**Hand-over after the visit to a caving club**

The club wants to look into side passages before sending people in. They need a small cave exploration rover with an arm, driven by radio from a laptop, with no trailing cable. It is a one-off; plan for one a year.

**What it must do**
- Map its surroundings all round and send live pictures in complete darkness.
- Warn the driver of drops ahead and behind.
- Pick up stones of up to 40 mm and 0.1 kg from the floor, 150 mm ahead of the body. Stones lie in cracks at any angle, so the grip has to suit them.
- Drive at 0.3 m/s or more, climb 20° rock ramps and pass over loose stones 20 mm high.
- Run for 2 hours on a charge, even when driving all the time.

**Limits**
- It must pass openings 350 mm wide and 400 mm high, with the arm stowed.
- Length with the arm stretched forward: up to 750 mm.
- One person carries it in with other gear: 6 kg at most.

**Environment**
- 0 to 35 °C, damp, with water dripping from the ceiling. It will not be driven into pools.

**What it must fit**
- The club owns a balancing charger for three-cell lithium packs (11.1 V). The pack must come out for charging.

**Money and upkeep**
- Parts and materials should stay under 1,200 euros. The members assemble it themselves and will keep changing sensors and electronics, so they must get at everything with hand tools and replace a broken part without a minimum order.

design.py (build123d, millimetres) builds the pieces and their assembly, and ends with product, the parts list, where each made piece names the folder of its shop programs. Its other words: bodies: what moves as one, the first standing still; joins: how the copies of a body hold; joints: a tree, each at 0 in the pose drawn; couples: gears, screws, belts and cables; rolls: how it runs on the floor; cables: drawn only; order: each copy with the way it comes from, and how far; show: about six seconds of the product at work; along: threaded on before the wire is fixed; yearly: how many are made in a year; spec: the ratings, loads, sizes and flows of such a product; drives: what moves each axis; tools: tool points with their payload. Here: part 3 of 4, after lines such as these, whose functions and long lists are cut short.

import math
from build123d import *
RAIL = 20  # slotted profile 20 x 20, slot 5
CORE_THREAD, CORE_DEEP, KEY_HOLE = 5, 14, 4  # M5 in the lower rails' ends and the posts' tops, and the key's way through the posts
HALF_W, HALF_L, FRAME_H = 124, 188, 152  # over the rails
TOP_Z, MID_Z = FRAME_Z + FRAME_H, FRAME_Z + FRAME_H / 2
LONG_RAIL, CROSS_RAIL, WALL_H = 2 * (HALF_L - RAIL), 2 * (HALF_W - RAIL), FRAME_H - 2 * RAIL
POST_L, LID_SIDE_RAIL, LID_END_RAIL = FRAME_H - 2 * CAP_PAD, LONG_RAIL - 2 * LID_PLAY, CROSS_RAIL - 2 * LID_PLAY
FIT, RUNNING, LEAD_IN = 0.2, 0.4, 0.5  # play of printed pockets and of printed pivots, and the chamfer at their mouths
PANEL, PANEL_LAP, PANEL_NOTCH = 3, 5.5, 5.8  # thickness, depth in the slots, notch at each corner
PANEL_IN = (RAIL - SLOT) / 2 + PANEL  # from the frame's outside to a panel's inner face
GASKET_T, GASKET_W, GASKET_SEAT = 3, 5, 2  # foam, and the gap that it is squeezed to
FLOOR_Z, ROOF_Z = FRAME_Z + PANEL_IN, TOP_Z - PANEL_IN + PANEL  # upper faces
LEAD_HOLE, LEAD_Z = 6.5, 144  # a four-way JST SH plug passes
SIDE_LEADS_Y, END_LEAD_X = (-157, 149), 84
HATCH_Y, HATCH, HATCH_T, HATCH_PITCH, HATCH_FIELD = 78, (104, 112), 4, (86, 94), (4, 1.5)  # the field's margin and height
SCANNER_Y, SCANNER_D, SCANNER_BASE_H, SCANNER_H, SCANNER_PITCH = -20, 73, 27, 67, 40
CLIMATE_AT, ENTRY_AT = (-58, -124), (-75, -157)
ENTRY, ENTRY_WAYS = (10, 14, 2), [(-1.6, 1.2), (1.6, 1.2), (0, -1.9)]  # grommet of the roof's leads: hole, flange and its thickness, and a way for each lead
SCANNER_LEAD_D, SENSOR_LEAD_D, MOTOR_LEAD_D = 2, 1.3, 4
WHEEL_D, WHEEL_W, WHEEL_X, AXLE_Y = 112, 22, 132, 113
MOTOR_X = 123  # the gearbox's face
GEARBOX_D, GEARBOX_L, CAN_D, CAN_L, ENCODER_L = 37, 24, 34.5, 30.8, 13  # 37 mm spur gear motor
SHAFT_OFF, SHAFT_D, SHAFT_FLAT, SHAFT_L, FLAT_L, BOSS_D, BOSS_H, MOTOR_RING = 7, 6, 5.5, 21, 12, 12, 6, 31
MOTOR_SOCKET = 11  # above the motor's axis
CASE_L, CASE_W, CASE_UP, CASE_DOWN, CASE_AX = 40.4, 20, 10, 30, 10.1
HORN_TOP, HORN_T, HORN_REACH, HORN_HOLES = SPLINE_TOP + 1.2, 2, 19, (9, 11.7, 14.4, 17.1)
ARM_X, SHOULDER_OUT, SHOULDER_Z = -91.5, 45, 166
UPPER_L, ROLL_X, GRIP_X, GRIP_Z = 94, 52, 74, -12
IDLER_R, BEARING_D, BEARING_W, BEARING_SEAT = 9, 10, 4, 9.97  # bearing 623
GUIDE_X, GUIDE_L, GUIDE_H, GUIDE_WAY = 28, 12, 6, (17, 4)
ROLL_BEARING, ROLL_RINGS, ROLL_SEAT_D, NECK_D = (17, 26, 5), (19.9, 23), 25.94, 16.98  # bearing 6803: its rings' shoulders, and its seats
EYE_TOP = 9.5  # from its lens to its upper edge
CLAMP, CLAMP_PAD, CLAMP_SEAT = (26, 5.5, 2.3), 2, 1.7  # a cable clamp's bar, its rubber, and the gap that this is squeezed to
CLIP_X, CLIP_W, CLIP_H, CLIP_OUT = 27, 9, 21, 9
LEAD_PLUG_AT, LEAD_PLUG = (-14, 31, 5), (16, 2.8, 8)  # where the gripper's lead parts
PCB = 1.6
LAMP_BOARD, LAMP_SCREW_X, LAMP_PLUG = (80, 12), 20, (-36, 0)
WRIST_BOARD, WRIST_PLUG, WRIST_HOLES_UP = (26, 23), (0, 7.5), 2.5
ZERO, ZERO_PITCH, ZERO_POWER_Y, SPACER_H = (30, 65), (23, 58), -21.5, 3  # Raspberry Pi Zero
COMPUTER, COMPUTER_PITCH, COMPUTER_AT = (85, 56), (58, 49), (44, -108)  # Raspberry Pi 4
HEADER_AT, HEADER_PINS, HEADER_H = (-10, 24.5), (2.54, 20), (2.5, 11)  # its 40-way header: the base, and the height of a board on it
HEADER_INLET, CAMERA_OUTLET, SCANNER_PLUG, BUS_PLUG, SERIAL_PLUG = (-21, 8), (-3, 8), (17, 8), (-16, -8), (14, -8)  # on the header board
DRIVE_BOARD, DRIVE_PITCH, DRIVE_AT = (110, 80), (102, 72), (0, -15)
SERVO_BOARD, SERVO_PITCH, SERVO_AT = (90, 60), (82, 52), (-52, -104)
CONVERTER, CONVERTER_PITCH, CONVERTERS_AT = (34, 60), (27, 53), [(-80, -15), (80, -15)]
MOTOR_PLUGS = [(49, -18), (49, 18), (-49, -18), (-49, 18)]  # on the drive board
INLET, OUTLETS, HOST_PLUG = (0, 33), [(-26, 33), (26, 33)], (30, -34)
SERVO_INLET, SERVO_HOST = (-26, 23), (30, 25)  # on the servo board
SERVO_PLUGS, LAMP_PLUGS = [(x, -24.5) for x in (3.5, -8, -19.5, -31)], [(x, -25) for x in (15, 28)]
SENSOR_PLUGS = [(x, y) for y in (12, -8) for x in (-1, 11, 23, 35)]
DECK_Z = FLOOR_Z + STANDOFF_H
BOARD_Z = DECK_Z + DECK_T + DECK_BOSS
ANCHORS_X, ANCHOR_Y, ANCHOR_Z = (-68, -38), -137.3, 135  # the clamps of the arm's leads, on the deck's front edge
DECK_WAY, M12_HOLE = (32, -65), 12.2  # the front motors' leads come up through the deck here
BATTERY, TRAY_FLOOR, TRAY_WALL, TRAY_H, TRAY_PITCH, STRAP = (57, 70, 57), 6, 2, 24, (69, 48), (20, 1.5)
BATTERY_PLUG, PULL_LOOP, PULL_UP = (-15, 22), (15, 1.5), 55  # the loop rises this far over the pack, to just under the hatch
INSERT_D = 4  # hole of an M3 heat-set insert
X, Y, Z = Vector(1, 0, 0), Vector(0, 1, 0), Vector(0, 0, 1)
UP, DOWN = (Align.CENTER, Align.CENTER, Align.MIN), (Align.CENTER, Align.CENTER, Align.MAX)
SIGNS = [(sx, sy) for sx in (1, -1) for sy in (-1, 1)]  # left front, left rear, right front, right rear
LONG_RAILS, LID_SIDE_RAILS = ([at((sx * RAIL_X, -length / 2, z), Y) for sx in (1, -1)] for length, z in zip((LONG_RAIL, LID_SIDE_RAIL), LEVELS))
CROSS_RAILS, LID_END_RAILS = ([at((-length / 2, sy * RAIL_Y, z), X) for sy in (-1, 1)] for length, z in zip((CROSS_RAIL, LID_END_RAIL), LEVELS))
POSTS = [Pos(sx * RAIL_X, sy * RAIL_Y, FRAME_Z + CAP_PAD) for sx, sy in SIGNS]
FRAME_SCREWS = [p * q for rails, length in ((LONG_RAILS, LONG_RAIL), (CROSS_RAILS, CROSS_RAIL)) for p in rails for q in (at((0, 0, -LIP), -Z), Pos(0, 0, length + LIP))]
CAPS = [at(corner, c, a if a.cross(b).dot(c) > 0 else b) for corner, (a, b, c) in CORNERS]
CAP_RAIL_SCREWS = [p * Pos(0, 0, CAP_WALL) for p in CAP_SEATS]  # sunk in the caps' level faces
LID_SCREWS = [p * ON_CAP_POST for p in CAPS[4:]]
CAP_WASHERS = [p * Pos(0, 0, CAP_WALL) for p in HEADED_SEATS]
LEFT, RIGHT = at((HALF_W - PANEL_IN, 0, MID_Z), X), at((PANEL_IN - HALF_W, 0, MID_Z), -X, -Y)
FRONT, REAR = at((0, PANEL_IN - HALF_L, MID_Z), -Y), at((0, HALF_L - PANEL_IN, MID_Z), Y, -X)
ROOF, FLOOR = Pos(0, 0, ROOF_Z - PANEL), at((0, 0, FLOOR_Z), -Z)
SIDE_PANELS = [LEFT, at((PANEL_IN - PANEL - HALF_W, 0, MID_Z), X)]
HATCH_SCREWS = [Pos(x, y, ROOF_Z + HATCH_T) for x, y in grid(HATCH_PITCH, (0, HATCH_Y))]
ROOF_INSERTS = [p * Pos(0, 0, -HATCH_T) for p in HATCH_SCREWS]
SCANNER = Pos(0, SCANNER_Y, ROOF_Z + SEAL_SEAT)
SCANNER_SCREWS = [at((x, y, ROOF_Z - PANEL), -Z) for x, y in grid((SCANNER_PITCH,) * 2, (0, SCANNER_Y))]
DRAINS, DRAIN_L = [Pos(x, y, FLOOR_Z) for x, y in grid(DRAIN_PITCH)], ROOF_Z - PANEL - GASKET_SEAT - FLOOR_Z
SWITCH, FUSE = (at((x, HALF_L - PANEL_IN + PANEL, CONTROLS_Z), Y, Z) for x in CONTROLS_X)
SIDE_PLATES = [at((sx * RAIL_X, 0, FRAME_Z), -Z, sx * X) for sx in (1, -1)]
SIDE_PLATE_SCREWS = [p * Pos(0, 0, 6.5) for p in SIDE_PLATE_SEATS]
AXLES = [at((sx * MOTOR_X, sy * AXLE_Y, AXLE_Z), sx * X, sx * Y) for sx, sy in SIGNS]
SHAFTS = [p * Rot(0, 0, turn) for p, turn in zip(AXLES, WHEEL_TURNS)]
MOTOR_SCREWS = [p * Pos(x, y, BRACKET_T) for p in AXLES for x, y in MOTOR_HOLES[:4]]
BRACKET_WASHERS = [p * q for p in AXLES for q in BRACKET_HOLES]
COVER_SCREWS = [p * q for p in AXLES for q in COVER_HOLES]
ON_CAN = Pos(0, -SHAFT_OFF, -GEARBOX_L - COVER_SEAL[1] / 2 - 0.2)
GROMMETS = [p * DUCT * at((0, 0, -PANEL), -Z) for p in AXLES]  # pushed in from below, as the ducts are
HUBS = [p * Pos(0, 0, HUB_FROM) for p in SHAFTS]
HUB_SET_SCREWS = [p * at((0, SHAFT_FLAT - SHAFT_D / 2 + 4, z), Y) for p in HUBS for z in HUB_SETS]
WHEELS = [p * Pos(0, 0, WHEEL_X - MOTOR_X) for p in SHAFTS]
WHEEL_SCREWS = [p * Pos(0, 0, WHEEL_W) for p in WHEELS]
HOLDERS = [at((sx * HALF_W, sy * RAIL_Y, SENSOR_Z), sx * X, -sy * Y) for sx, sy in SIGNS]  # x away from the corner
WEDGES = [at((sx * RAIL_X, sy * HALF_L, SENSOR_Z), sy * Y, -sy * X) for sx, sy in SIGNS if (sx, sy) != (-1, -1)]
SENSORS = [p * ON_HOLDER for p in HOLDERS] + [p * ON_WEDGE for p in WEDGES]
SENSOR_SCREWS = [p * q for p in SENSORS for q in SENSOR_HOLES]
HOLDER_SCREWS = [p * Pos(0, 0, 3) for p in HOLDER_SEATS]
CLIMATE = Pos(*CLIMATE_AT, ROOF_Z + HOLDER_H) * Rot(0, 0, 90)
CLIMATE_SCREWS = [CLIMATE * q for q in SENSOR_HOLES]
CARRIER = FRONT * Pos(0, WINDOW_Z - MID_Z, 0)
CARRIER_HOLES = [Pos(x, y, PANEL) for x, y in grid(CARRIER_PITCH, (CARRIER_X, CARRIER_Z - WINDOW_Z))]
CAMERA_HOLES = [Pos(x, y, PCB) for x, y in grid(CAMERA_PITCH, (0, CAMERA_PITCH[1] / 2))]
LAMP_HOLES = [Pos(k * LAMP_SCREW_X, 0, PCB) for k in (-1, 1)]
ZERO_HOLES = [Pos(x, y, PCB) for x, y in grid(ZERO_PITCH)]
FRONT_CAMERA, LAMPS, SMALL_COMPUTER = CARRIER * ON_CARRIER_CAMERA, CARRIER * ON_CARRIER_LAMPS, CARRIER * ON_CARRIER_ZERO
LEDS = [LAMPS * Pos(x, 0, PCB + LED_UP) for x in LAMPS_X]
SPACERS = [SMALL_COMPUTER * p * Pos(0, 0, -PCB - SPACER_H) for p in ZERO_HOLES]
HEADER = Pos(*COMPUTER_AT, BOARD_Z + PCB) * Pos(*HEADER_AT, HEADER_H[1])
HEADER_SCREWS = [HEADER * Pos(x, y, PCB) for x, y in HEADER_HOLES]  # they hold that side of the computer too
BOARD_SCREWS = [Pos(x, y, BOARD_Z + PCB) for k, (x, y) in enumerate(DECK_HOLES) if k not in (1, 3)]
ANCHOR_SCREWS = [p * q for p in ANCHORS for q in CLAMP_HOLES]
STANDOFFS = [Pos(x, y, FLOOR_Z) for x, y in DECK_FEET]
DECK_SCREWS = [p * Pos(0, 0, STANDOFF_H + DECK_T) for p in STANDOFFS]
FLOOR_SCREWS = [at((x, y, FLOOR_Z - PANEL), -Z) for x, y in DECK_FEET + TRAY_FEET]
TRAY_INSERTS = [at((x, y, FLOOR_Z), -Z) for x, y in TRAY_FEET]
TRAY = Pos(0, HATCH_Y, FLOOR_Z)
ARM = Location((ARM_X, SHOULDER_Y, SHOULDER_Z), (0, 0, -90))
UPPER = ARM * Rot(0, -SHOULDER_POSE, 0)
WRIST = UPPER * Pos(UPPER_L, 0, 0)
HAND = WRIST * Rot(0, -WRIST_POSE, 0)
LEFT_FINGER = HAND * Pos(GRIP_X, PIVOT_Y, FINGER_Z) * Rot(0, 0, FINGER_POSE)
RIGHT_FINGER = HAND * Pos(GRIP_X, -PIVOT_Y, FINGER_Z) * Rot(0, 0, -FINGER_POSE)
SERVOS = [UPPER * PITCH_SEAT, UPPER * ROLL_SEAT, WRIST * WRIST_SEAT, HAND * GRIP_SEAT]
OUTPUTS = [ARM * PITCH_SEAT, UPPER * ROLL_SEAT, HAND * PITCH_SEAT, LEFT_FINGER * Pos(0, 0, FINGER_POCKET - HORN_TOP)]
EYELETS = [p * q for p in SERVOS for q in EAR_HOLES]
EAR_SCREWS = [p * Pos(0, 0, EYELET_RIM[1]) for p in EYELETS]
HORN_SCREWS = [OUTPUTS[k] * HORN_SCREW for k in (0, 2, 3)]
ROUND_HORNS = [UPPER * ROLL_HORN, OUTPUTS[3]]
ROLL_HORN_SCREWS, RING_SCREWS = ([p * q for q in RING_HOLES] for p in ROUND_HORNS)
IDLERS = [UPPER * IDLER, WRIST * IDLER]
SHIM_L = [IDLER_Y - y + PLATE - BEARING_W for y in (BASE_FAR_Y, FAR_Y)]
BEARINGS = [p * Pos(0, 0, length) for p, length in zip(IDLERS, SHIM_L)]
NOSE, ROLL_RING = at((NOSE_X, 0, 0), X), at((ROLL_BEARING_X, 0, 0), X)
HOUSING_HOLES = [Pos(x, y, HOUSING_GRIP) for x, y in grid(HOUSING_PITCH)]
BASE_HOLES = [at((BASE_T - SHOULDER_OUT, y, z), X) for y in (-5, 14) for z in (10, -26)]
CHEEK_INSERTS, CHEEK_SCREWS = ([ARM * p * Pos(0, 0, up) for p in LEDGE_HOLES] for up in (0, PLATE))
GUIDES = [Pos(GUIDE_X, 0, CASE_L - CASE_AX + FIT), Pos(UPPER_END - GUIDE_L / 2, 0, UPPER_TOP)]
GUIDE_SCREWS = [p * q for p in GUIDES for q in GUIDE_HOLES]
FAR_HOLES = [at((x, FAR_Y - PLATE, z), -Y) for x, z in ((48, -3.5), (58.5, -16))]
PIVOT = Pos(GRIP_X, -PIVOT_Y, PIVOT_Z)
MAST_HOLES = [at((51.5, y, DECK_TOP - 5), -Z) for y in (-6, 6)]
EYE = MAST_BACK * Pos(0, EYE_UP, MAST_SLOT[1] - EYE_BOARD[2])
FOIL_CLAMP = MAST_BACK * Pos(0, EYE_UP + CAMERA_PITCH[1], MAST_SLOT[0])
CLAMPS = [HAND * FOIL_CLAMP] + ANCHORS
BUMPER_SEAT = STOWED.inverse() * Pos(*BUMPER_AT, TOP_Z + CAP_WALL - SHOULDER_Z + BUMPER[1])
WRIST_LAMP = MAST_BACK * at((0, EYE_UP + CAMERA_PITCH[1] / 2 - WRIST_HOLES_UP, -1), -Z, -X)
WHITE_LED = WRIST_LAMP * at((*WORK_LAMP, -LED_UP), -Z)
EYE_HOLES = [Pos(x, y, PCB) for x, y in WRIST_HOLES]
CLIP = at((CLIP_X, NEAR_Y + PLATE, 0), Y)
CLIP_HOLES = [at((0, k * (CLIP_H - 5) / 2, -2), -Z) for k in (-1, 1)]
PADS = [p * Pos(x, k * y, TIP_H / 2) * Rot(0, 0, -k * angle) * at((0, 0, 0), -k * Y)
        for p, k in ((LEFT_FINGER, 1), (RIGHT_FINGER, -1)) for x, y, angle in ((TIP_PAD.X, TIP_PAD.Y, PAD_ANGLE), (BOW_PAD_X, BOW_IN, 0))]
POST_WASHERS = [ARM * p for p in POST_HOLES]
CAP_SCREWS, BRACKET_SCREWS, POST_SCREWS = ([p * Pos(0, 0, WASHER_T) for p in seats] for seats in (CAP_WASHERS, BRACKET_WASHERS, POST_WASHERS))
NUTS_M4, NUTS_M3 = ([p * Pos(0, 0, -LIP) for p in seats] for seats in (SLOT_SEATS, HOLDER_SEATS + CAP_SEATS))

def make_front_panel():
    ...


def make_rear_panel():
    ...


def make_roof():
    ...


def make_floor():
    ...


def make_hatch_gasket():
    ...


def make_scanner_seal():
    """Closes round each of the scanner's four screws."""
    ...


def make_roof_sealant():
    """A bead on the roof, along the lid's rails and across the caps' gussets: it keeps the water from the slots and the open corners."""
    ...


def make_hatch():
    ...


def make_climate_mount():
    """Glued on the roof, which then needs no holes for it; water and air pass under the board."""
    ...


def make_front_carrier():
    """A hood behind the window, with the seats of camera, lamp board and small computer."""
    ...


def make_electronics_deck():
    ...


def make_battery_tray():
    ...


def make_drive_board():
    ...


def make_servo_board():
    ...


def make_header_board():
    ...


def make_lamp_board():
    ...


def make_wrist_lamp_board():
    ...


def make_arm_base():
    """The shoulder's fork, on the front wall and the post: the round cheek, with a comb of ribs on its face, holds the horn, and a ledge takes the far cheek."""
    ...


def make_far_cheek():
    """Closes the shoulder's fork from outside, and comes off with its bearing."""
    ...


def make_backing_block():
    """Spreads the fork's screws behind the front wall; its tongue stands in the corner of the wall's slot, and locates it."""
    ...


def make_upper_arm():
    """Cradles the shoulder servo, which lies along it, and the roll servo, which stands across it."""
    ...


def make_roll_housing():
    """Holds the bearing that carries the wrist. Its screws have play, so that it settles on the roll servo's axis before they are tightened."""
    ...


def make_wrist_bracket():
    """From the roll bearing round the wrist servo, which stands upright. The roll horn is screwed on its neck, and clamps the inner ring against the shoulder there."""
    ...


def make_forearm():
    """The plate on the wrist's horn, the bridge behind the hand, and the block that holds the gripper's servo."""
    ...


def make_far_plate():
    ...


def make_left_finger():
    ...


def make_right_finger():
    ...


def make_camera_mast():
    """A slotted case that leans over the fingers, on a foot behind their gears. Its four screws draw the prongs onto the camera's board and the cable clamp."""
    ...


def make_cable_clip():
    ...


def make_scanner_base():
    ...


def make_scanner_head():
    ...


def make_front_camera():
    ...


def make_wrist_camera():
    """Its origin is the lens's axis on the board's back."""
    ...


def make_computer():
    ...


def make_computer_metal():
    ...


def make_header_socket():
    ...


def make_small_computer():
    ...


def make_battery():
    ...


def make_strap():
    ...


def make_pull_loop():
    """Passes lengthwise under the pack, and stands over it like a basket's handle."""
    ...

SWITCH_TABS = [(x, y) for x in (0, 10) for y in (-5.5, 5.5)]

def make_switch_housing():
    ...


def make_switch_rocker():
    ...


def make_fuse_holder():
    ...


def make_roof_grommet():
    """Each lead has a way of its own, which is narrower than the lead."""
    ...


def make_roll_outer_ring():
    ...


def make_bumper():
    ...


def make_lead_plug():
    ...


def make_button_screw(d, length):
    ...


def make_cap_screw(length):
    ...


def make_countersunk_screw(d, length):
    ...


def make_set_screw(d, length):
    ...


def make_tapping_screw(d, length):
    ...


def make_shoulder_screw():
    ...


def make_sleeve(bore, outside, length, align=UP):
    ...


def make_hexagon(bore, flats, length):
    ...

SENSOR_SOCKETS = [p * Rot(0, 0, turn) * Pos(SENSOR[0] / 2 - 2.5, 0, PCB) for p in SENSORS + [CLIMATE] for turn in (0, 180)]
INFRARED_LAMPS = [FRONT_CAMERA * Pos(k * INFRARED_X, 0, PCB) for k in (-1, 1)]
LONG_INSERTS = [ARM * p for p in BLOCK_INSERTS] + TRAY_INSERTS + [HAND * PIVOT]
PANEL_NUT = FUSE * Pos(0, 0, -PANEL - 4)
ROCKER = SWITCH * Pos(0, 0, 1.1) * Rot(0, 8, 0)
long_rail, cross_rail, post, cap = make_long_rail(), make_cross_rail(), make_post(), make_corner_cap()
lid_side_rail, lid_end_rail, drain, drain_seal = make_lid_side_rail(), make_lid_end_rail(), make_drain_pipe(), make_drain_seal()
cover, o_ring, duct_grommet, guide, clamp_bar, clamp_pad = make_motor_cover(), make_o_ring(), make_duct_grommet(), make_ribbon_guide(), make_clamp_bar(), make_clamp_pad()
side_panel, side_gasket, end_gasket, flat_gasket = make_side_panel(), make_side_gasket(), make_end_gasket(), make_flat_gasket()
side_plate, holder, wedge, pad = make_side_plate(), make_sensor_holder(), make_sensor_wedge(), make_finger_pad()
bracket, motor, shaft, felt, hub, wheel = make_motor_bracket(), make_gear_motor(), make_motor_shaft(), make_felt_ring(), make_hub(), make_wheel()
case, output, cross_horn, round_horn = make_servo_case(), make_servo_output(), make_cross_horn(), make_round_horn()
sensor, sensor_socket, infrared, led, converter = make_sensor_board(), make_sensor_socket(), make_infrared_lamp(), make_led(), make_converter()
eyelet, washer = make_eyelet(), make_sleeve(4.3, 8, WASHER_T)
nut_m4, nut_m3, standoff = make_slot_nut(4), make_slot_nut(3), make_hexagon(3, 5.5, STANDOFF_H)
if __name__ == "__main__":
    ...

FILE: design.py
    insert_3, insert_4, insert_6 = (make_sleeve(3, INSERT_D, length, DOWN) for length in (PANEL, 4, 6))
    inner_ring, outer_ring = make_sleeve(3, 5.2, BEARING_W), make_sleeve(5.7, BEARING_D, BEARING_W)
    spacer, header_spacer = make_sleeve(2.7, 5, SPACER_H), make_sleeve(2.7, 5, HEADER_H[1], DOWN)
    m3x5, m3x6, m3x8, m3x12 = (make_button_screw(3, length) for length in (5, 6, 8, 12))
    m4x8, m4x10, m4x12 = (make_button_screw(4, length) for length in (8, 10, 12))
    m5x12, set_m3, cap_m3x8, cap_m3x10 = make_button_screw(CORE_THREAD, 12), make_set_screw(3, 4), make_cap_screw(8), make_cap_screw(10)
    sunk_m3x6, sunk_m3x8, sunk_m5x16 = (make_countersunk_screw(*size) for size in ((3, 6), (3, 8), (CORE_THREAD, 16)))
    tap_2x6, tap_2x10, tap_2x18 = (make_tapping_screw(2, length) for length in (6, 10, 18))
    tap_25x10, tap_25x22, tap_3x10, tap_3x12 = (make_tapping_screw(*size) for size in ((2.5, 10), (2.5, 22), (3, 10), (3, 12)))
    assembly = Compound(children=[
        *[p * long_rail for p in LONG_RAILS],  # Long rail
        *[p * cross_rail for p in CROSS_RAILS],  # Cross rail
        *[p * lid_side_rail for p in LID_SIDE_RAILS],  # Lid side rail
        *[p * lid_end_rail for p in LID_END_RAILS],  # Lid end rail
        *[p * post for p in POSTS],  # Post
        *[p * m5x12 for p in FRAME_SCREWS],  # Frame screw
        *[p * washer for p in CAP_WASHERS + BRACKET_WASHERS + POST_WASHERS],  # Washer
        *[p * cap for p in CAPS],  # Corner cap
        *[p * nut_m4 for p in NUTS_M4],  # Slot nut M4
        *[p * nut_m3 for p in NUTS_M3],  # Slot nut M3
        *[p * sunk_m3x6 for p in CAP_RAIL_SCREWS],  # Cap screw
        *[p * sunk_m5x16 for p in LID_SCREWS],  # Lid screw
        *[p * m4x8 for p in CAP_SCREWS],  # Corner screw
        *[p * side_panel for p in SIDE_PANELS],  # Side panel
        FRONT * make_front_panel(),  # Front panel-1
        REAR * make_rear_panel(),  # Rear panel-1
        ROOF * make_roof(),  # Roof-1
        FLOOR * make_floor(),  # Floor-1
        *[p * side_gasket for p in (LEFT, RIGHT)],  # Side gasket
        *[p * end_gasket for p in (FRONT, REAR)],  # End gasket
        *[p * flat_gasket for p in (FLOOR, ROOF)],  # Flat gasket
        Pos(0, 0, ROOF_Z) * make_roof_sealant(),  # Roof sealant-1
        Pos(*ENTRY_AT, ROOF_Z) * make_roof_grommet(),  # Roof grommet-1
        *[p * drain for p in DRAINS],  # Drain pipe
        *[p * Pos(0, 0, DRAIN_L) * drain_seal for p in DRAINS],  # Drain seal
        Pos(0, HATCH_Y, ROOF_Z) * make_hatch(),  # Hatch-1
        Pos(0, HATCH_Y, ROOF_Z + GASKET_SEAT) * make_hatch_gasket(),  # Hatch gasket-1
        *[p * insert_3 for p in ROOF_INSERTS],  # Roof insert
        *[p * cap_m3x8 for p in HATCH_SCREWS],  # Hatch screw
        *[p * side_plate for p in SIDE_PLATES],  # Side plate
        *[p * m4x12 for p in SIDE_PLATE_SCREWS],  # Side plate screw
        *[p * bracket for p in AXLES],  # Motor bracket
        *[p * m4x8 for p in BRACKET_SCREWS],  # Bracket screw with thread lock
        *[p * motor for p in AXLES],  # Gear motor
        *[p * shaft for p in SHAFTS],  # Motor shaft
        *[p * m3x5 for p in MOTOR_SCREWS],  # Motor screw with thread lock
        *[p * ON_CAN * o_ring for p in AXLES],  # Cover seal
        *[p * cover for p in AXLES],  # Motor cover
        *[p * duct_grommet for p in GROMMETS],  # Grommet
        *[p * tap_3x10 for p in COVER_SCREWS],  # Cover screw
        *[p * Pos(0, 0, BOSS_H) * felt for p in AXLES],  # Felt ring
        *[p * hub for p in HUBS],  # Hub
        *[p * set_m3 for p in HUB_SET_SCREWS],  # Hub set screw with thread lock
        *[p * wheel for p in WHEELS],  # Wheel
        *[p * sunk_m3x8 for p in WHEEL_SCREWS],  # Wheel screw with locking patch
        Pos(0, SCANNER_Y, ROOF_Z) * make_scanner_seal(),  # Scanner seal-1
        SCANNER * make_scanner_base(),  # Scanner base-1
        SCANNER * make_scanner_head(),  # Scanner head-1
        *[p * m3x8 for p in SCANNER_SCREWS],  # Scanner screw
        *[p * holder for p in HOLDERS],  # Sensor holder
        *[p * wedge for p in WEDGES],  # Sensor wedge

        *[p * m3x8 for p in HOLDER_SCREWS],  # Holder screw
        *[p * sensor for p in SENSORS],  # Distance sensor
        *[p * sensor_socket for p in SENSOR_SOCKETS[:-2]],  # Distance sensor socket
        *[p * tap_2x6 for p in SENSOR_SCREWS],  # Sensor screw
        CLIMATE * make_climate_mount(),  # Climate mount-1
        CLIMATE * sensor,  # Climate sensor-1
        *[p * sensor_socket for p in SENSOR_SOCKETS[-2:]],  # Climate sensor socket
        *[p * tap_2x6 for p in CLIMATE_SCREWS],  # Climate screw
        *[p * spacer for p in SPACERS],  # Spacer
        CARRIER * make_front_carrier(),  # Front carrier-1
        *[CARRIER * p * tap_3x10 for p in CARRIER_HOLES],  # Carrier screw
        FRONT_CAMERA * make_front_camera(),  # Front camera-1
        *[p * infrared for p in INFRARED_LAMPS],  # Infrared lamp
        *[FRONT_CAMERA * p * tap_2x6 for p in CAMERA_HOLES],  # Camera screw
        LAMPS * make_lamp_board(),  # Lamp board-1
        *[p * led for p in LEDS],  # Blue LED
        *[LAMPS * p * tap_2x6 for p in LAMP_HOLES],  # Lamp board screw
        SMALL_COMPUTER * make_small_computer(),  # Camera computer-1
        *[SMALL_COMPUTER * p * tap_25x10 for p in ZERO_HOLES],  # Camera computer screw
        *[p * standoff for p in STANDOFFS],  # Standoff
        *[p * m3x8 for p in FLOOR_SCREWS],  # Floor screw
        Pos(0, 0, DECK_Z) * make_electronics_deck(),  # Electronics deck-1
        *[p * m3x8 for p in DECK_SCREWS],  # Deck screw
        Pos(*COMPUTER_AT, BOARD_Z) * make_computer(),  # Computer-1
        Pos(*COMPUTER_AT, BOARD_Z) * make_computer_metal(),  # Computer sockets-1
        HEADER * make_header_board(),  # Header board-1
        HEADER * make_header_socket(),  # Header socket-1
        *[p * Pos(0, 0, -PCB) * header_spacer for p in HEADER_SCREWS],  # Header spacer
        *[p * tap_25x22 for p in HEADER_SCREWS],  # Header screw
        Pos(*DRIVE_AT, BOARD_Z) * make_drive_board(),  # Drive board-1
        Pos(*SERVO_AT, BOARD_Z) * make_servo_board(),  # Servo board-1
        Pos(*CONVERTERS_AT[0], BOARD_Z) * converter,  # Servo converter-1
        Pos(*CONVERTERS_AT[1], BOARD_Z) * converter,  # Logic converter-1
        *[p * tap_25x10 for p in BOARD_SCREWS],  # Board screw
        *[p * Pos(0, 0, CLAMP_SEAT) * clamp_bar for p in CLAMPS],  # Clamp bar
        *[p * Pos(0, 0, CLAMP_SEAT) * clamp_pad for p in CLAMPS],  # Clamp pad
        *[p * tap_2x10 for p in ANCHOR_SCREWS],  # Clamp screw
        TRAY * make_battery_tray(),  # Battery tray-1
        TRAY * Pos(0, 0, TRAY_FLOOR) * make_battery(),  # Battery-1
        TRAY * Pos(0, 0, TRAY_FLOOR) * make_pull_loop(),  # Pull loop-1
        TRAY * make_strap(),  # Battery strap-1
        SWITCH * make_switch_housing(),  # Main switch-1
        ROCKER * make_switch_rocker(),  # Switch rocker-1
        FUSE * make_fuse_holder(),  # Fuse holder-1
        PANEL_NUT * make_hexagon(12, 14, 4),  # Panel nut-1
        ARM * make_arm_base(),  # Arm base-1
        ARM * make_far_cheek(),  # Far cheek-1
        *[p * insert_4 for p in CHEEK_INSERTS],  # Cheek insert
        *[p * cap_m3x10 for p in CHEEK_SCREWS],  # Cheek screw with locking patch
        ARM * make_backing_block(),  # Backing block-1
        *[p * insert_6 for p in LONG_INSERTS],  # Long insert
        *[ARM * p * m3x12 for p in BASE_HOLES],  # Base screw
        *[p * m4x10 for p in POST_SCREWS],  # Post screw
        UPPER * make_upper_arm(),  # Upper arm-1
        *[UPPER * p * guide for p in GUIDES],  # Ribbon guide
        *[UPPER * p * tap_2x6 for p in GUIDE_SCREWS],  # Guide screw
        UPPER * NOSE * make_roll_housing(),  # Roll housing-1
        *[UPPER * NOSE * p * tap_25x10 for p in HOUSING_HOLES],  # Housing screw
        UPPER * ROLL_RING * make_sleeve(ROLL_BEARING[0], ROLL_RINGS[0], ROLL_BEARING[2]),  # Roll bearing inner ring-1
        UPPER * ROLL_RING * make_roll_outer_ring(),  # Roll bearing outer ring-1
        WRIST * make_wrist_bracket(),  # Wrist bracket-1
        HAND * make_forearm(),  # Forearm-1
        HAND * make_far_plate(),  # Far plate-1
        *[HAND * p * tap_3x12 for p in FAR_HOLES],  # Far plate screw
        SERVOS[0] * case,  # Shoulder servo-1
        OUTPUTS[0] * output,  # Shoulder servo output-1
        *[p * case for p in SERVOS[1:]],  # Servo
        *[p * output for p in OUTPUTS[1:]],  # Servo output
        *[p * eyelet for p in EYELETS],  # Ear eyelet
        *[p * tap_3x10 for p in EAR_SCREWS],  # Ear screw
        *[p * cross_horn for p in OUTPUTS[::2]],  # Cross horn
        *[p * round_horn for p in ROUND_HORNS],  # Round horn
        *[p * m3x6 for p in HORN_SCREWS],  # Horn screw with locking patch
        *[p * tap_2x10 for p in ROLL_HORN_SCREWS],  # Roll horn screw
        *[p * tap_2x6 for p in RING_SCREWS],  # Horn ring screw
        *[p * insert_4 for p in IDLERS],  # Idler insert
        IDLERS[0] * make_sleeve(3.1, 5, SHIM_L[0]),  # Shoulder idler spacer-1
        IDLERS[1] * make_sleeve(3.1, 5, SHIM_L[1]),  # Wrist idler spacer-1
        *[p * inner_ring for p in BEARINGS],  # Bearing inner ring
        *[p * outer_ring for p in BEARINGS],  # Bearing outer ring
        BEARINGS[0] * Pos(0, 0, BEARING_W) * make_cap_screw(12),  # Shoulder idler screw with locking patch-1
        BEARINGS[1] * Pos(0, 0, BEARING_W) * cap_m3x10,  # Wrist idler screw with locking patch-1
        LEFT_FINGER * make_left_finger(),  # Left finger-1
        RIGHT_FINGER * make_right_finger(),  # Right finger-1
        *[p * pad for p in PADS],  # Finger pad
        HAND * PIVOT * make_shoulder_screw(),  # Pivot screw with locking patch-1
        HAND * make_camera_mast(),  # Camera mast-1
        *[HAND * p * tap_3x12 for p in MAST_HOLES],  # Mast screw
        HAND * BUMPER_SEAT * make_bumper(),  # Bumper-1
        HAND * EYE * make_wrist_camera(),  # Wrist camera-1
        HAND * WRIST_LAMP * make_wrist_lamp_board(),  # Wrist lamp board-1
        HAND * WHITE_LED * led,  # White LED-1
        *[HAND * WRIST_LAMP * p * tap_2x18 for p in EYE_HOLES],  # Wrist camera screw
        HAND * CLIP * make_cable_clip(),  # Cable clip-1
        *[HAND * CLIP * p * tap_2x6 for p in CLIP_HOLES],  # Clip screw
        HAND * Pos(LEAD_PLUG_AT) * make_lead_plug(),  # Lead plug-1
    ])


# ---------------------------------------------------------------- the product
def copies(name, first, last):
    return [f"{name}-{k}" for k in range(first, last + 1)]


def point(place, x=0, y=0, z=0):
    return [round(v, 3) for v in (place * Pos(x, y, z)).position]


def way(place, local=Z):
    return [round(v, 5) for v in (place * Pos(local)).position - place.position]


def put(names, place=Pos(), local=Z, travel=20):
    return {"put": [names] if isinstance(names, str) else names, "from": way(place, local), "travel": travel}


def led_in(name, place, *moves):
    """A step with several straight moves, given in the place's own axes from the seat outward."""
    return {"put": [name], "path": [way(place, move) for move in moves]}


def fit(name, places, first=1, travel=14, only=lambda place: True):
    """Screws and inserts, each along its own axis; those that go in the same way share a step."""
    steps = {}
    for k, place in enumerate(places, first):
        if only(place):
            steps.setdefault(tuple(way(place)), put([], place, Z, travel))["put"].append(f"{name}-{k}")
    return list(steps.values())


def group(name, *steps):
    return {"group": name, "steps": [s for step in steps for s in (step if isinstance(step, list) else [step])]}


def first(*names):
    return {"put": list(names)}


def loaded_rail(name, place, length):
    """A rail with its slot nuts, slid in from the nearer end, the middle ones first; a lower rail also gets its two frame screws."""
    # the frame screws are only started here: each post slides over two heads, which are then tightened through the cap
    nuts = [(f"{kind}-{k}", (place.inverse() * p).position) for kind, places in (("Slot nut M4", NUTS_M4), ("Slot nut M3", NUTS_M3)) for k, p in enumerate(places, 1)]
    mine = sorted(((abs(v.Z - length / 2), n, v.Z > length / 2) for n, v in nuts if math.hypot(v.X, v.Y) < RAIL / 2 and 0 < v.Z < length))
    return group(name.lower(), first(name), [put(n, place, Z if far else -Z, length / 2 - off + 10) for off, n, far in mine],
                 fit("Frame screw", FRAME_SCREWS, only=lambda p: math.hypot(*tuple((place.inverse() * p).position)[:2]) < 1))


def ring_of_rails(level, panel_group, side_rail, end_rail):
    """Two side rails on a panel, then each end rail with its two caps."""
    in_level, ends = lambda p: (p.position.Z > MID_Z) == level, []
    for end, sy in ((1, -1), (2, 1)):
        name, caps = f"{('lower', 'upper')[level]} {('front', 'rear')[end - 1]} end", copies("Corner cap", 4 * level + 2 * end - 1, 4 * level + 2 * end)
        on_end_rail = lambda p: in_level(p) and p.position.Y * sy > 0 and abs(way(p, X)[0]) > 0.9
        ends += [group(name, first(f"@{end_rail}-{end}"), put(caps[0], local=X, travel=30), put(caps[1], local=-X, travel=30), fit("Cap screw", CAP_RAIL_SCREWS, only=on_end_rail)),
                 put("@" + name, local=sy * Y, travel=50)]
    return [first(panel_group), put(f"@{side_rail}-1", local=X), put(f"@{side_rail}-2", local=-X), *ends,
            *fit("Cap screw", CAP_RAIL_SCREWS, only=lambda p: in_level(p) and abs(way(p, X)[1]) > 0.9)]


def wheel_drive(k):
    """The lead hangs out of the floor: it is drawn through the cover's duct and plugged before the cover goes on, and slides back as the drive is raised."""
    n, axle = k + 1, AXLES[k]
    return [group(f"drive {n}", first(f"Gear motor-{n}", f"Motor shaft-{n}"), put(f"Motor bracket-{n}", axle, Z, 45), fit("Motor screw with thread lock", MOTOR_SCREWS[4 * k:4 * n], 4 * k + 1),
                  put(f"Felt ring-{n}", axle), put(f"Hub-{n}", axle), fit("Hub set screw with thread lock", HUB_SET_SCREWS[2 * k:2 * n], 2 * k + 1, 8), put(f"Cover seal-{n}", axle, -Z, 50),
                  put(f"Motor cover-{n}", axle, -Z, 72), put(copies("Cover screw", 2 * n - 1, 2 * n), axle)),
            put(f"@drive {n}", local=-Z, travel=25), *fit("Washer", BRACKET_WASHERS[2 * k:2 * n], 2 * k + 5, 45), *fit("Bracket screw with thread lock", BRACKET_SCREWS[2 * k:2 * n], 2 * k + 1, 50),
            put(f"Wheel-{n}", axle, Z, 30), put(f"Wheel screw with locking patch-{n}", axle)]


def post_sensor(k):
    n, place = k + 1, (HOLDERS + WEDGES)[k]
    mount = f"Sensor holder-{n}" if k < len(HOLDERS) else f"Sensor wedge-{n - len(HOLDERS)}"
    return [put(mount, place), put(f"Holder screw-{n}", place), put([f"Distance sensor-{n}", *copies("Distance sensor socket", 2 * n - 1, 2 * n)], SENSORS[k]),
            put(copies("Sensor screw", 2 * n - 1, 2 * n), SENSORS[k])]


def idler(n, joint, plate):
    """The bearing is pressed into its plate on the bench; the idler's screw then finds the plate's place."""
    place = IDLERS[n - 1]
    return [group(f"idler {n}", first(plate), put([f"Bearing inner ring-{n}", f"Bearing outer ring-{n}"], place)),
            put(f"{joint} idler spacer-1", place), put(f"@idler {n}", place), put(f"{joint} idler screw with locking patch-1", place)]


def servo(k, case, output):
    """A servo with the eyelets pushed into its ears."""
    return group(f"servo {k + 1}", first(case, output), fit("Ear eyelet", EYELETS[4 * k:4 * k + 4], 4 * k + 1, 35))


def ear_screws(k):
    return fit("Ear screw", EAR_SCREWS[4 * k:4 * k + 4], 4 * k + 1, 40)


# Each servo is centred before its horn goes on. The leads are laid before guides and clamps go on, and plugged while the lid stands beside the body
# For work on the boards the lid lifts off after four screws. A wheel drive drops out after two, and its lead has 100 of slack inside, so that the cover can be drawn off the plug.
# The arm leaves its fork after the far cheek's three screws and the horn's, all reached from the sides; the wrist comes off its spline after the roll housing's four.
ORDER = [
    *[loaded_rail(f"{name}-{k}", p, length) for name, places, length in (("Long rail", LONG_RAILS, LONG_RAIL), ("Cross rail", CROSS_RAILS, CROSS_RAIL), ("Post", POSTS, POST_L),
      ("Lid side rail", LID_SIDE_RAILS, LID_SIDE_RAIL), ("Lid end rail", LID_END_RAILS, LID_END_RAIL)) for k, p in enumerate(places, 1)],
    *[group(f"clamp {k}", first(f"Clamp bar-{k}"), put(f"Clamp pad-{k}", p, -Z)) for k, p in enumerate(CLAMPS, 1)],
    group("tray", first("Battery tray-1"), fit("Long insert", TRAY_INSERTS, 5)),
    group("header", first("Header board-1"), put("Header socket-1", local=-Z)),
    group("floor", first("Floor-1"), put("Flat gasket-1"), put(copies("Grommet", 1, 4), local=-Z), put(copies("Standoff", 1, 6)), put("@tray"), fit("Floor screw", FLOOR_SCREWS),
          put("Electronics deck-1"), fit("Deck screw", DECK_SCREWS), put(["Computer-1", "Computer sockets-1"]),
          put(["Drive board-1", "Servo board-1", "Servo converter-1", "Logic converter-1"]), fit("Board screw", BOARD_SCREWS, travel=30),
          put(copies("Header spacer", 1, 2)), put("@header"), fit("Header screw", HEADER_SCREWS, travel=30), put(copies("Drain pipe", 1, 4)), put(copies("Drain seal", 1, 4))),
    *ring_of_rails(0, "@floor", "long rail", "cross rail"),
    *[put(f"@post-{k}", travel=50) for k in (1, 2, 3, 4)], *fit("Washer", CAP_WASHERS), *fit("Corner screw", CAP_SCREWS),
    group("left wall", first("Side panel-1"), put("Side gasket-1", LEFT, -Z)),
    group("right wall", first("Side panel-2"), put("Side gasket-2", RIGHT, -Z)),
    group("backing", first("Backing block-1"), fit("Long insert", LONG_INSERTS[:4])),
    group("lamps", first("Lamp board-1"), put(copies("Blue LED", 1, 4), LAMPS)),
    group("carrier", first("Front carrier-1"), put(["Front camera-1", *copies("Infrared lamp", 1, 2)], CARRIER), put(copies("Camera screw", 1, 4), CARRIER, Z, 30),
          put("@lamps", CARRIER), put(copies("Lamp board screw", 1, 2), CARRIER), put(copies("Spacer", 1, 4), CARRIER, -Z), put("Camera computer-1", CARRIER, -Z),
          put(copies("Camera computer screw", 1, 4), CARRIER, -Z)),
    group("front wall", first("Front panel-1"), put("End gasket-1", FRONT, -Z), put("@backing", FRONT, -Z), put("@carrier", FRONT, -Z), put(copies("Carrier screw", 1, 4), CARRIER)),
    group("rear wall", first("Rear panel-1"), put("End gasket-2", REAR, -Z), put(["Main switch-1", "Switch rocker-1"], REAR, Z, 35), put("Fuse holder-1", REAR, Z, 45), put("Panel nut-1", REAR, -Z, 45)),
    *[put(f"@{name} wall", travel=FRAME_H) for name in ("left", "right", "front", "rear")],
    group("fork", first("Arm base-1"), fit("Cheek insert", CHEEK_INSERTS)),
    put("@fork", ARM, X), *fit("Washer", POST_WASHERS, 13), *fit("Post screw", POST_SCREWS, travel=60), *fit("Base screw", [ARM * p for p in BASE_HOLES], travel=60),
    servo(0, "Shoulder servo-1", "Shoulder servo output-1"), *[servo(k, f"Servo-{k}", f"Servo output-{k}") for k in (1, 2, 3)],
    group("left finger", first("Left finger-1"), put("Round horn-2", LEFT_FINGER, -Z), fit("Horn ring screw", RING_SCREWS), fit("Finger pad", PADS[:2], travel=5)),
    group("right finger", first("Right finger-1"), fit("Finger pad", PADS[2:], 3, 5)),
    group("wrist lamps", first("Wrist lamp board-1"), put("White LED-1", HAND * WHITE_LED)),
    group("mast", first("Camera mast-1"), put("Wrist camera-1", HAND * EYE, Y, 35), put("@clamp 1", HAND * EYE, Y), put("@wrist lamps", HAND * WRIST_LAMP),
          put(copies("Wrist camera screw", 1, 4), HAND * WRIST_LAMP), put("Bumper-1", HAND * BUMPER_SEAT, -Z)),
    group("hand", first("Forearm-1"), put("Long insert-9", HAND), put("Cable clip-1", HAND * CLIP), put(copies("Clip screw", 1, 2), HAND * CLIP, -Z),
          put("@servo 4", HAND, -Z, 35), ear_screws(3), put("@left finger", HAND), put("Horn screw with locking patch-3", HAND, Z, 30),
          put("@right finger", HAND, Z, 25), put("Pivot screw with locking patch-1", HAND, Z, 30), led_in("@mast", HAND, -20 * X, 30 * Z), put(copies("Mast screw", 1, 2), HAND, -Z, 35)),
    group("roll bearing", first("Roll housing-1"), put(["Roll bearing inner ring-1", "Roll bearing outer ring-1"], WRIST, -X)),
    group("wrist", first("Wrist bracket-1"), put("Idler insert-2", IDLERS[1]), put("@roll bearing", WRIST, -X), put("Round horn-1", WRIST, -X), fit("Roll horn screw", ROLL_HORN_SCREWS)),
    group("arm", first("Upper arm-1"), put("Idler insert-1", IDLERS[0]), led_in("@servo 2", UPPER, -13.5 * X, 65 * Z), ear_screws(1),
          put("@servo 1", UPPER, Z, 60), ear_screws(0), put("Cross horn-1", UPPER, Y), put("@wrist", UPPER, X), put(copies("Housing screw", 1, 4), UPPER, X, 45),
          put("@servo 3", WRIST, X, 30), ear_screws(2), put("Cross horn-2", WRIST, Y),
          put("@hand", WRIST, Y, 80), put("Horn screw with locking patch-2", WRIST, Y), idler(2, "Wrist", "Far plate-1"), put(copies("Far plate screw", 1, 2), HAND, -Y),
          put(copies("Ribbon guide", 1, 2), UPPER), put(copies("Guide screw", 1, 4), UPPER)),
    led_in("@arm", ARM, -(HORN_T + FIT) * Y, 70 * X), put("Horn screw with locking patch-1", ARM, Y), *idler(1, "Shoulder", "Far cheek-1"), *fit("Cheek screw with locking patch", CHEEK_SCREWS),
    put("@clamp 2"), put("@clamp 3"), *fit("Clamp screw", ANCHOR_SCREWS),
    group("roof", first("Roof-1"), put("Flat gasket-2", local=-Z), put("Roof grommet-1"), fit("Roof insert", ROOF_INSERTS),
          put("Scanner seal-1"), put(["Scanner base-1", "Scanner head-1"]), fit("Scanner screw", SCANNER_SCREWS),
          put("Climate mount-1"), put(["Climate sensor-1", *copies("Climate sensor socket", 1, 2)]), fit("Climate screw", CLIMATE_SCREWS)),
    group("lid", ring_of_rails(1, "@roof", "lid side rail", "lid end rail"), {"put": ["Roof sealant-1"], "in_place": "poured"}),
    put("@lid", travel=50), *fit("Lid screw", LID_SCREWS, travel=20),
    *[step for k in range(4) for step in wheel_drive(k)],
    put(copies("Side plate", 1, 2), local=-Z), *fit("Side plate screw", SIDE_PLATE_SCREWS),
    *[step for k in range(len(SENSORS)) for step in post_sensor(k)],
    put("Lead plug-1", HAND, Y),
    group("pack", first("Battery-1"), put("Pull loop-1", local=X, travel=40)), put("@pack", travel=150), {"put": ["Battery strap-1"], "in_place": "wound"},
    group("hatch", first("Hatch-1"), put("Hatch gasket-1", local=-Z)), put("@hatch"), *fit("Hatch screw", HATCH_SCREWS),
]


def run(body, place, *points):
    """Stations of a cable in a place's own axes: x, y, z and, where it matters, its heading and the step from core to core."""
    return [(body, Vector(point(place, *p[:3])), *[Vector(way(place, v)) for v in p[3:]]) for p in points]


def fixed(*points):
    return run("frame", Pos(), *points)


def beside(stations, off):
    return [(body, place + off * X, *given) for body, place, *given in stations]


def lead(d, colours, *runs):
    """A cable, or a flat one as its cores side by side."""
    stations, width, line = [s for stretch in runs for s in stretch], X, []
    for k, (body, place, *given) in enumerate(stations):
        heading = given[0] if given else (stations[k + 1][1] - place).normalized() + (place - stations[k - 1][1]).normalized()
        heading, width = heading.normalized(), given[1] if given[1:] else width
        width = (width - heading * width.dot(heading)).normalized() * width.length if colours[1:] else width
        line.append((body, place, heading, width))
    return [{"d": d, "finish": f"{colour} plastic", "through": [[body, point(Pos(place + width * d * (n - (len(colours) - 1) / 2))), way(Pos(), heading)] for body, place, heading, width in line]}
            for n, colour in enumerate(colours)]


def plug(board_at, place, high, *heading):
    """The top of the pins of an upright socket on one of the deck's boards."""
    return (board_at[0] + place[0], board_at[1] + place[1], BOARD_Z + PCB + high, *heading)


def arch(start, end, high):
    """From one upright plug over to another."""
    return fixed((*start, Z), ((start[0] + end[0]) / 2, (start[1] + end[1]) / 2, high), (*end, -Z))


def on_header(place, high, *heading):
    """The top of the pins of an upright socket on the header board."""
    return (*point(HEADER, *place, PCB + high), *heading)


def servo_exit(k, body):
    return run(body, SERVOS[k], (CASE_AX - 1, 0, 4 - CASE_DOWN, X, Y))


def anchored(x, d, back):
    """Inside the front wall an arm's lead hangs in a loop, which gives slack and lets water drip off, and then passes under its clamp."""
    z = ANCHOR_Z + d / 2
    return fixed((x, back, 125, -Z, -X), (x, back, 104, -Z), (x, (back + ANCHOR_Y - 9) / 2, 97, Y), (x, ANCHOR_Y - 9, 104, Z), (x, ANCHOR_Y - 9, z - 6, Z),
                 (x, ANCHOR_Y - CLAMP[1] / 2, z, Y), (x, ANCHOR_Y + CLAMP[1] / 2, z, Y))


def servo_lead(k, colours, *runs):
    """Through the wall's slot and its clamp to its socket on the servo board."""
    lane, top = ANCHORS_X[0] - 4 * (k - 1.5), plug(SERVO_AT, SERVO_PLUGS[k], PIN_H)
    return lead(1.2, colours, *runs, anchored(lane, 1.2, -158), fixed((*top, -Z, -X)))


def motor_lead(k):
    """From the encoder's socket up through the cover's duct, and in a slack loop to the drive board: the front ones under the deck, the rear ones beside the battery."""
    (sx, sy), top, bend, socket = SIGNS[k], plug(DRIVE_AT, MOTOR_PLUGS[k], XH_H), 3 * MOTOR_LEAD_D, GEARBOX_L + CAN_L + 9.5
    x, y, low, way_up = sx * (MOTOR_X - socket - bend), sy * AXLE_Y, FLOOR_Z + MOTOR_LEAD_D, (sx * DECK_WAY[0], DECK_WAY[1])
    out = run("frame", AXLES[k], (0, MOTOR_SOCKET - SHAFT_OFF, -socket, -Z), (0, MOTOR_SOCKET - SHAFT_OFF + bend, -socket - bend, Y))
    if sy < 0:
        loop = fixed((x, y - 2, DECK_Z - 2.5 - bend, Z), (x, y + bend - 2, DECK_Z - 2.5, Y), (sx * 58, -70, low, Y), (sx * 60, -30, low, Y), (sx * 46, -16, low, -sx * X),
                     (way_up[0], -30, low, -Y), (way_up[0], way_up[1] + bend, low, -Y), (*way_up, low + bend, Z)) + arch((*way_up, top[2]), top, top[2] + math.dist(way_up, top[:2]) / 2)
    else:
        loop = fixed((x, y, 98, Z), (sx * 56, 128, 116), (sx * 82, 124, 112), (sx * 88, 92, 98), (sx * 66, 58, 102), (sx * 56, 34, 124), (top[0], top[1] + 14, top[2] + 15, -Y), (*top, -Z))
    return lead(MOTOR_LEAD_D, ["black"], out, loop)


def through_roof(*ways):
    """Through its own ways in the roof's grommet, and down in a loop before the deck, which lets the lid stand beside the body."""
    (x, y), off = [at + sum(v) / len(ways) for at, v in zip(ENTRY_AT, zip(*ways))], ways[0][1]
    step = X * max(1, (ways[-1][0] - ways[0][0]) / SCANNER_LEAD_D)
    return [(x, y, ROOF_Z + ENTRY[2] + 1, -Z, step), (x, y, ROOF_Z - PANEL - 12, -Z), (-81, y - 4, 135, -Z, Y), (-90, y - 4, 112 + off, -X), (-100 + off, y - 4, 130, Z),
            (-101 + off, -135, 186), (-49, -71 + 3 * off, 198, X)]


def sensor_lead(k, socket, hole, inward, inside, outside=()):
    top = plug(SERVO_AT, SENSOR_PLUGS[k], PH_H)
    passage = [(*(Vector(hole) + inward * deep), inward) for deep in (-PANEL, 8)]
    return lead(SENSOR_LEAD_D, ["#d9822b"], run("frame", SENSOR_SOCKETS[socket], (1.2, 0, 1.45, X)), fixed(*outside, *passage, *inside, (*top[:2], top[2] + 12, -Z), (*top, -Z)))


def side_lead(k):
    (sx, sy), high = SIGNS[k], LEAD_Z + 12 + 3 * k
    inside = [(sx * 97, 136, LEAD_Z + 2), (sx * 70, 100, high), (sx * 45 - 15, -30, high)] if sy > 0 else [(sx * 98, -140, LEAD_Z + 3), (sx * 55 - 25, -125, high - 4)]
    bow = [(sx * (HALF_W + 3), SIDE_LEADS_Y[1] - 4, LEAD_Z + 6)] if sy > 0 else []
    return sensor_lead(k, 2 * k, (sx * (HALF_W - PANEL_IN), SIDE_LEADS_Y[sy > 0], LEAD_Z), -sx * X, inside, bow)


def end_lead(k, sx, sy):
    inside = [(sx * 72, 100, LEAD_Z + 6), (sx * 45 - 20, -50, LEAD_Z + 6)] if sy > 0 else [(79.5, -148, LEAD_Z + 1), (45, -128, LEAD_Z + 4), (-25, -114, LEAD_Z + 4)]
    return sensor_lead(k, 2 * k + (sx * sy < 0), (sx * END_LEAD_X, sy * (HALF_L - PANEL_IN), LEAD_Z), -sy * Y, inside)


SERVO_CORES, DATA_CORES, RIBBON_CORES = ["#7a4426", "#f0502e", "#ffb340"], ["black", "red", "blue", "yellow"], ["#e08820"] * 11
PIN_H, ZH_H, PH_H, XH_H, VH_H = 9, 4, 5, 6, 9  # pins of the boards' sockets: Molex SL, JST ZH, PH, XH and VH
WALL_X = -SHOULDER_OUT - PANEL / 2  # the slot in the front wall, seen from the shoulder
IN_GUIDES = [(p.position.X + k * GUIDE_L / 2, 1, p.position.Z + GUIDE_WAY[1] - high, -X, Y) for p, high in zip(GUIDES[::-1], (2, 1)) for k in (1, -1)]
OVER_THE_ARM = run("upper arm", UPPER, *IN_GUIDES, (-3, 1, 26)) + run("frame", ARM, (-22, 12, 35), (-33, 28, 24), (WALL_X, 35, 9, -X, Y), (-62, 35, 9, -X, Y))
FOIL_END = 1.5  # the foil is 11 wide, and 16 at its ends
FOIL_LOOP = run("hand", HAND, (82, 9, 66), (84, 26, 75), (64, 24, 73), (44, 5, 64)) + run("upper arm", UPPER, (90, -3, 47))
LAMP_LOOP = run("hand", HAND, (44, 0, 58), (38, -3, 44), (36, -7, 16), (27, -8, 0, -X)) + run("wrist", WRIST, (15, -8, 24, Z), (4, -7, 36), (-14, -6, 39))
TAB_END = [point(SWITCH, x, y, -26) for x, y in SWITCH_TABS]  # the two inputs, then the two outputs
FUSE_IN, FUSE_OUT = (point(FUSE, x, 0, -39) for x in (-3, 3))
BATTERY_MINUS, BATTERY_PLUS = (point(TRAY, BATTERY_PLUG[0], BATTERY_PLUG[1] + y, TRAY_FLOOR + BATTERY[2] + 7) for y in (-3.6, 3.6))
INLET_MINUS, INLET_PLUS = (plug(DRIVE_AT, (INLET[0] + x, INLET[1]), 10.7) for x in (-2.5, 2.5))
TERMINAL_Z = BOARD_Z + PCB + 5

# Supply rails
#   battery  3S3P lithium-ion, 11.1 V, 10.5 Ah, 20 A: 15 A fuse, two-pole main switch, 2.5 mm2 wires to the drive board. The switch is the stop: it cuts every drive.
#            The pack is unplugged, lifted out by its loop and charged on a balancing charger.
#   6 V      servo converter, 10 A, from the drive board's outlet J2, to the servo board; there a resettable fuse for each lead: 0.2 A a lamp, 1.1 A the shoulder and
#            0.75 A each other servo, which holds its rated current (0.83 and 0.67 A) and opens when it stalls (2.5 and 2 A)
#   5 V      logic converter, 5 A, from the drive board's outlet J3, to J2 of the header board: 1.5 A to the computer, which feeds the wrist camera;
#            by resettable fuses 0.5 A to the scanner, and 1.2 A to the camera computer's supply socket, which feeds the front camera and its lamps
#   3.3 V    a regulator on the servo board for the sensors (0.2 A), and one on the drive board for the encoders (40 mA, a resettable fuse each)
# Loads and inputs
#   4 wheel motors with encoders   a DRV8871 each, limited to 2.1 A; six-core leads through the covers' ducts to J4 to J7 of the drive board
#   4 servos, 8.5 A all stalled    PCA9685; three-core leads through the front wall's slot and a clamp to the latching sockets J3 to J6 of the servo board
#   the gripper's current          a shunt and an INA219 at address 0x41; the fingers close pulse step by pulse step until it reads 0.4 A, which is 0.2 N m and 1.8 N a pad
#   front lamps and wrist lamps    a MOSFET each; two-core leads to J7 and J8 of the servo board
#   7 distance sensors, 1 climate  TCA9548A at address 0x71; four-core leads through the panels to J11 to J18 of the servo board
#   scanner, 5 V 0.5 A             serial; two grey pairs through the roof's grommet to J4 of the header board
#   wrist camera, front camera     flat cables to the computer and to the camera computer; both computers talk by radio
#   servo board, drive board       I2C and serial, four-core leads to J5 and J6 of the header board
# Each kind of signal lead has its own plug: sensors JST PH 4, lamps PH 2, I2C link XH 4, serial link XH 5, motors XH 6, camera computer XH 2, scanner ZH 4, servos Molex SL 3.
# Leads that pass the roof get their plugs' housings after threading. The made boards are lacquered against damp, with their sockets masked.
# Before the first guide the foil has 160 of free loop and the lamp's lead 150, enough for the wrist's whole range
CABLES = [
    *lead(3, ["red"], fixed((*BATTERY_PLUS, Z), (-14, 116, 166, Y), (*FUSE_IN, Y))),
    *lead(3, ["red"], fixed((*FUSE_OUT, -Y), (-18, 128, 174, -X), (*TAB_END[1], Y))),
    *lead(3, ["black"], fixed((*BATTERY_MINUS, Z), (-29, 108, 166), (*TAB_END[0], Y))),
    *lead(3, ["red"], fixed((*TAB_END[3], -Y), (-42, 60, 170, -Y), (-16, 24, 160), (*INLET_PLUS[:2], 135, -Z), (*INLET_PLUS, -Z))),
    *lead(3, ["black"], fixed((*TAB_END[2], -Y), (-50, 56, 168, -Y), (-20, 20, 155), (*INLET_MINUS[:2], 132, -Z), (*INLET_MINUS, -Z))),
    *[cable for s, outlet, (x, y) in zip((-1, 1), OUTLETS, CONVERTERS_AT)
      for cable in lead(2.2, ["red", "black"], fixed(plug(DRIVE_AT, outlet, VH_H, Z, X), (s * 45, 42, 140), (s * 72, 46, 122), (x, y + CONVERTER[1] / 2, TERMINAL_Z, -Y)))],
    *lead(2.2, ["red", "black"], fixed((CONVERTERS_AT[0][0], CONVERTERS_AT[0][1] - CONVERTER[1] / 2, TERMINAL_Z, -Y, X), (-80, -57, 122, Z), (-79, -69, 134, -Y), plug(SERVO_AT, SERVO_INLET, VH_H, -Z))),
    *lead(2.2, ["red", "black"], fixed((CONVERTERS_AT[1][0], CONVERTERS_AT[1][1] - CONVERTER[1] / 2, TERMINAL_Z, -Y, X), (78, -64, 128), (45, -86, 152), on_header(HEADER_INLET, VH_H + 10, -Z, Y), on_header(HEADER_INLET, VH_H, -Z))),
    *lead(1.1, DATA_CORES, arch(on_header(BUS_PLUG, XH_H), plug(SERVO_AT, SERVO_HOST, XH_H), 140)),
    *lead(1.1, DATA_CORES, arch(on_header(SERIAL_PLUG, XH_H), plug(DRIVE_AT, HOST_PLUG, XH_H), 140)),
    *lead(1.4, ["red", "black"], fixed(on_header(CAMERA_OUTLET, XH_H, Z, X), (30, -112, 160), (26, -138, 176, -Y, Z)), run("frame", SMALL_COMPUTER, (-16, ZERO_POWER_Y, PCB + 1.4, X))),
    *lead(SCANNER_LEAD_D, ["#a9acb0", "#6f7276"], run("frame", SCANNER, (-SCANNER_D / 2 - 4, -9, 4.5, -X, Y)),
          fixed((-64, -48, 229), (-77, -85, 235), (-83, -126, 235), (-79, -149, 229), *through_roof(*ENTRY_WAYS[:2]), (25, -75, 192), on_header(SCANNER_PLUG, ZH_H + 20, -Z), on_header(SCANNER_PLUG, ZH_H, -Z))),
    *[cable for k in range(4) for cable in motor_lead(k)],
    *[cable for k in range(4) for cable in side_lead(k)], *end_lead(4, 1, -1), *end_lead(5, 1, 1), *end_lead(6, -1, 1),
    *lead(SENSOR_LEAD_D, ["#d8d4c4"], run("frame", SENSOR_SOCKETS[-1], (1.2, 0, 1.45, X)),
          fixed((-63, -150, 226), *through_roof(ENTRY_WAYS[2]), (-14, -92, 182), plug(SERVO_AT, SENSOR_PLUGS[7], PH_H + 25, -Z), plug(SERVO_AT, SENSOR_PLUGS[7], PH_H, -Z))),
    *lead(0.9, ["red", "black"], run("frame", LAMPS, (LAMP_PLUG[0] - 2.5, 0, PCB + 1.5, -X, Y)), fixed((-47, -166, 195, Y), (-38, -130, 180), (-34, -118, 140), plug(SERVO_AT, LAMP_PLUGS[0], PH_H, -Z, X))),
    *lead(0.5, ["white"], run("frame", FRONT_CAMERA, (0, 19.5, PCB + 1.3, Y), (0, 21.5, PCB - 0.7, -Z), (0, 21, -8, -Z)), run("frame", CARRIER, (15, 24, -34), (48, 46, -27)),
          run("frame", SMALL_COMPUTER, (0, -ZERO[1] / 2, PCB + 0.7, Y))),
    *lead(1, RIBBON_CORES, run("hand", HAND * EYE, (0, EYE_TOP, -1.8, Y, FOIL_END * X)), run("hand", HAND * FOIL_CLAMP, (0, 4, CLAMP_SEAT - 0.6, Y, X)), FOIL_LOOP, OVER_THE_ARM,
          fixed((-54, -154, 166, -Z, X)), anchored(ANCHORS_X[1] - 2, 1, -157),
          fixed((ANCHORS_X[1] - 2, -118, 148, Z, X), (-15, -100, 176, X, -Y), (25, -118, 176, X, -Y), (48, -124.5, 145, -Z, -Y), plug(COMPUTER_AT, (4, -16.5), 5.5, -Z, -FOIL_END * Y))),
    *lead(0.9, ["#e8e2c8", "black"], run("hand", HAND * WRIST_LAMP, (*WRIST_PLUG, PCB + 2.8, Z, -X)), LAMP_LOOP, beside(OVER_THE_ARM[:-2], -7),
          run("frame", ARM, (WALL_X, 31, 11, -X), (-62, 33, 11, -X)), fixed((-50, -152, 166, -Z, X)), anchored(ANCHORS_X[1] + 6, 0.9, -157), fixed(plug(SERVO_AT, LAMP_PLUGS[1], PH_H, -Z))),
    *servo_lead(0, SERVO_CORES, servo_exit(0, "upper arm"), run("upper arm", UPPER, (18, -18, 9, Z, X), (4, -12, 18, -X, Z)), run("frame", ARM, (-27, 10, 24), (-35, 29, 12), (WALL_X, 35, -3, -X, Z), (-63, 32, -6))),
    *servo_lead(1, SERVO_CORES, servo_exit(1, "upper arm"), run("upper arm", UPPER, (ROLL_X - CASE_DOWN + 4, 0, -26, -Z, Y)), run("frame", ARM, (12, 12, -53), (-6, 25, -48), (-25, 34, -28), (WALL_X, 36, -18, -X, Z), (-63, 33, -18))),
    *servo_lead(2, SERVO_CORES, servo_exit(2, "wrist"), run("wrist", WRIST, (0, -16, -26), (-9, -3, -49)), run("frame", ARM, (54, 12, -79), (30, 21, -89), (12, 30, -77), (-8, 35, -51), (-28, 38, -30), (WALL_X, 38, -23, -X, Z), (-62, 35, -24))),
    *lead(1.2, SERVO_CORES, servo_exit(3, "hand"), run("hand", HAND, (73, 35, -27), (60, 35, -9), (CLIP_X + 12, 31, 3), (CLIP_X, 31, 3, -X, Z)), run("hand", HAND * Pos(LEAD_PLUG_AT), (LEAD_PLUG[0] / 2, 0, 0, -X))),
    *servo_lead(3, ["#2a2422", "#f2c23a", "#f07f86"], run("hand", HAND * Pos(LEAD_PLUG_AT), (-LEAD_PLUG[0] / 2, 0, 0, -X, Z)),
                run("frame", ARM, (45, 33, -10, -X, 4 * Z), (15, 33, -11, -X, 5 * Z), (-10, 33, -15, -X, 3 * Z), (WALL_X, 33, -13, -X, Z), (-63, 33, -13))),
]


def made(name, material, finish, **more):
    return {name: {"folder": name.lower().replace(" ", "_"), "material": material, "finish": finish, **more}}


def unit(name, material, finish, grams, *threads, **more):
    return {"bought": name, "material": material, "finish": finish, "grams": grams, **({"threads": list(threads)} if threads else {}), **more}


def thread(d, pitch, x, y, top, bottom, male=False):
    return {"male": male, "d": d, "pitch": pitch, "from": [x, y, top], "to": [x, y, bottom]}


BLACK, ARM_GREY, WHITE = "#1c1c1e plastic", "#33363d plastic", "white plastic"
MOTOR = "gear motor 37 mm, 12 V, 80 rpm, 0.375 N m, encoder"
STRONG_SERVO, SERVO = "digital model servo 40 x 20 x 40, 6 V 2.5 A, metal gears, 180 deg, 2 N m, sealed against water", "model servo 40 x 20 x 40, 6 V 2 A, metal gears, 180 deg, 1 N m, sealed against water"
LIDAR = "360 degree laser scanner with motor, encoder and slip ring, 5 V 2.3 W"
NIGHT_CAMERA, PI = "night camera module 5 MP with two 850 nm lamps, 3.3 V", "single-board computer Raspberry Pi 4, 5 V 6 W, with heat sink"
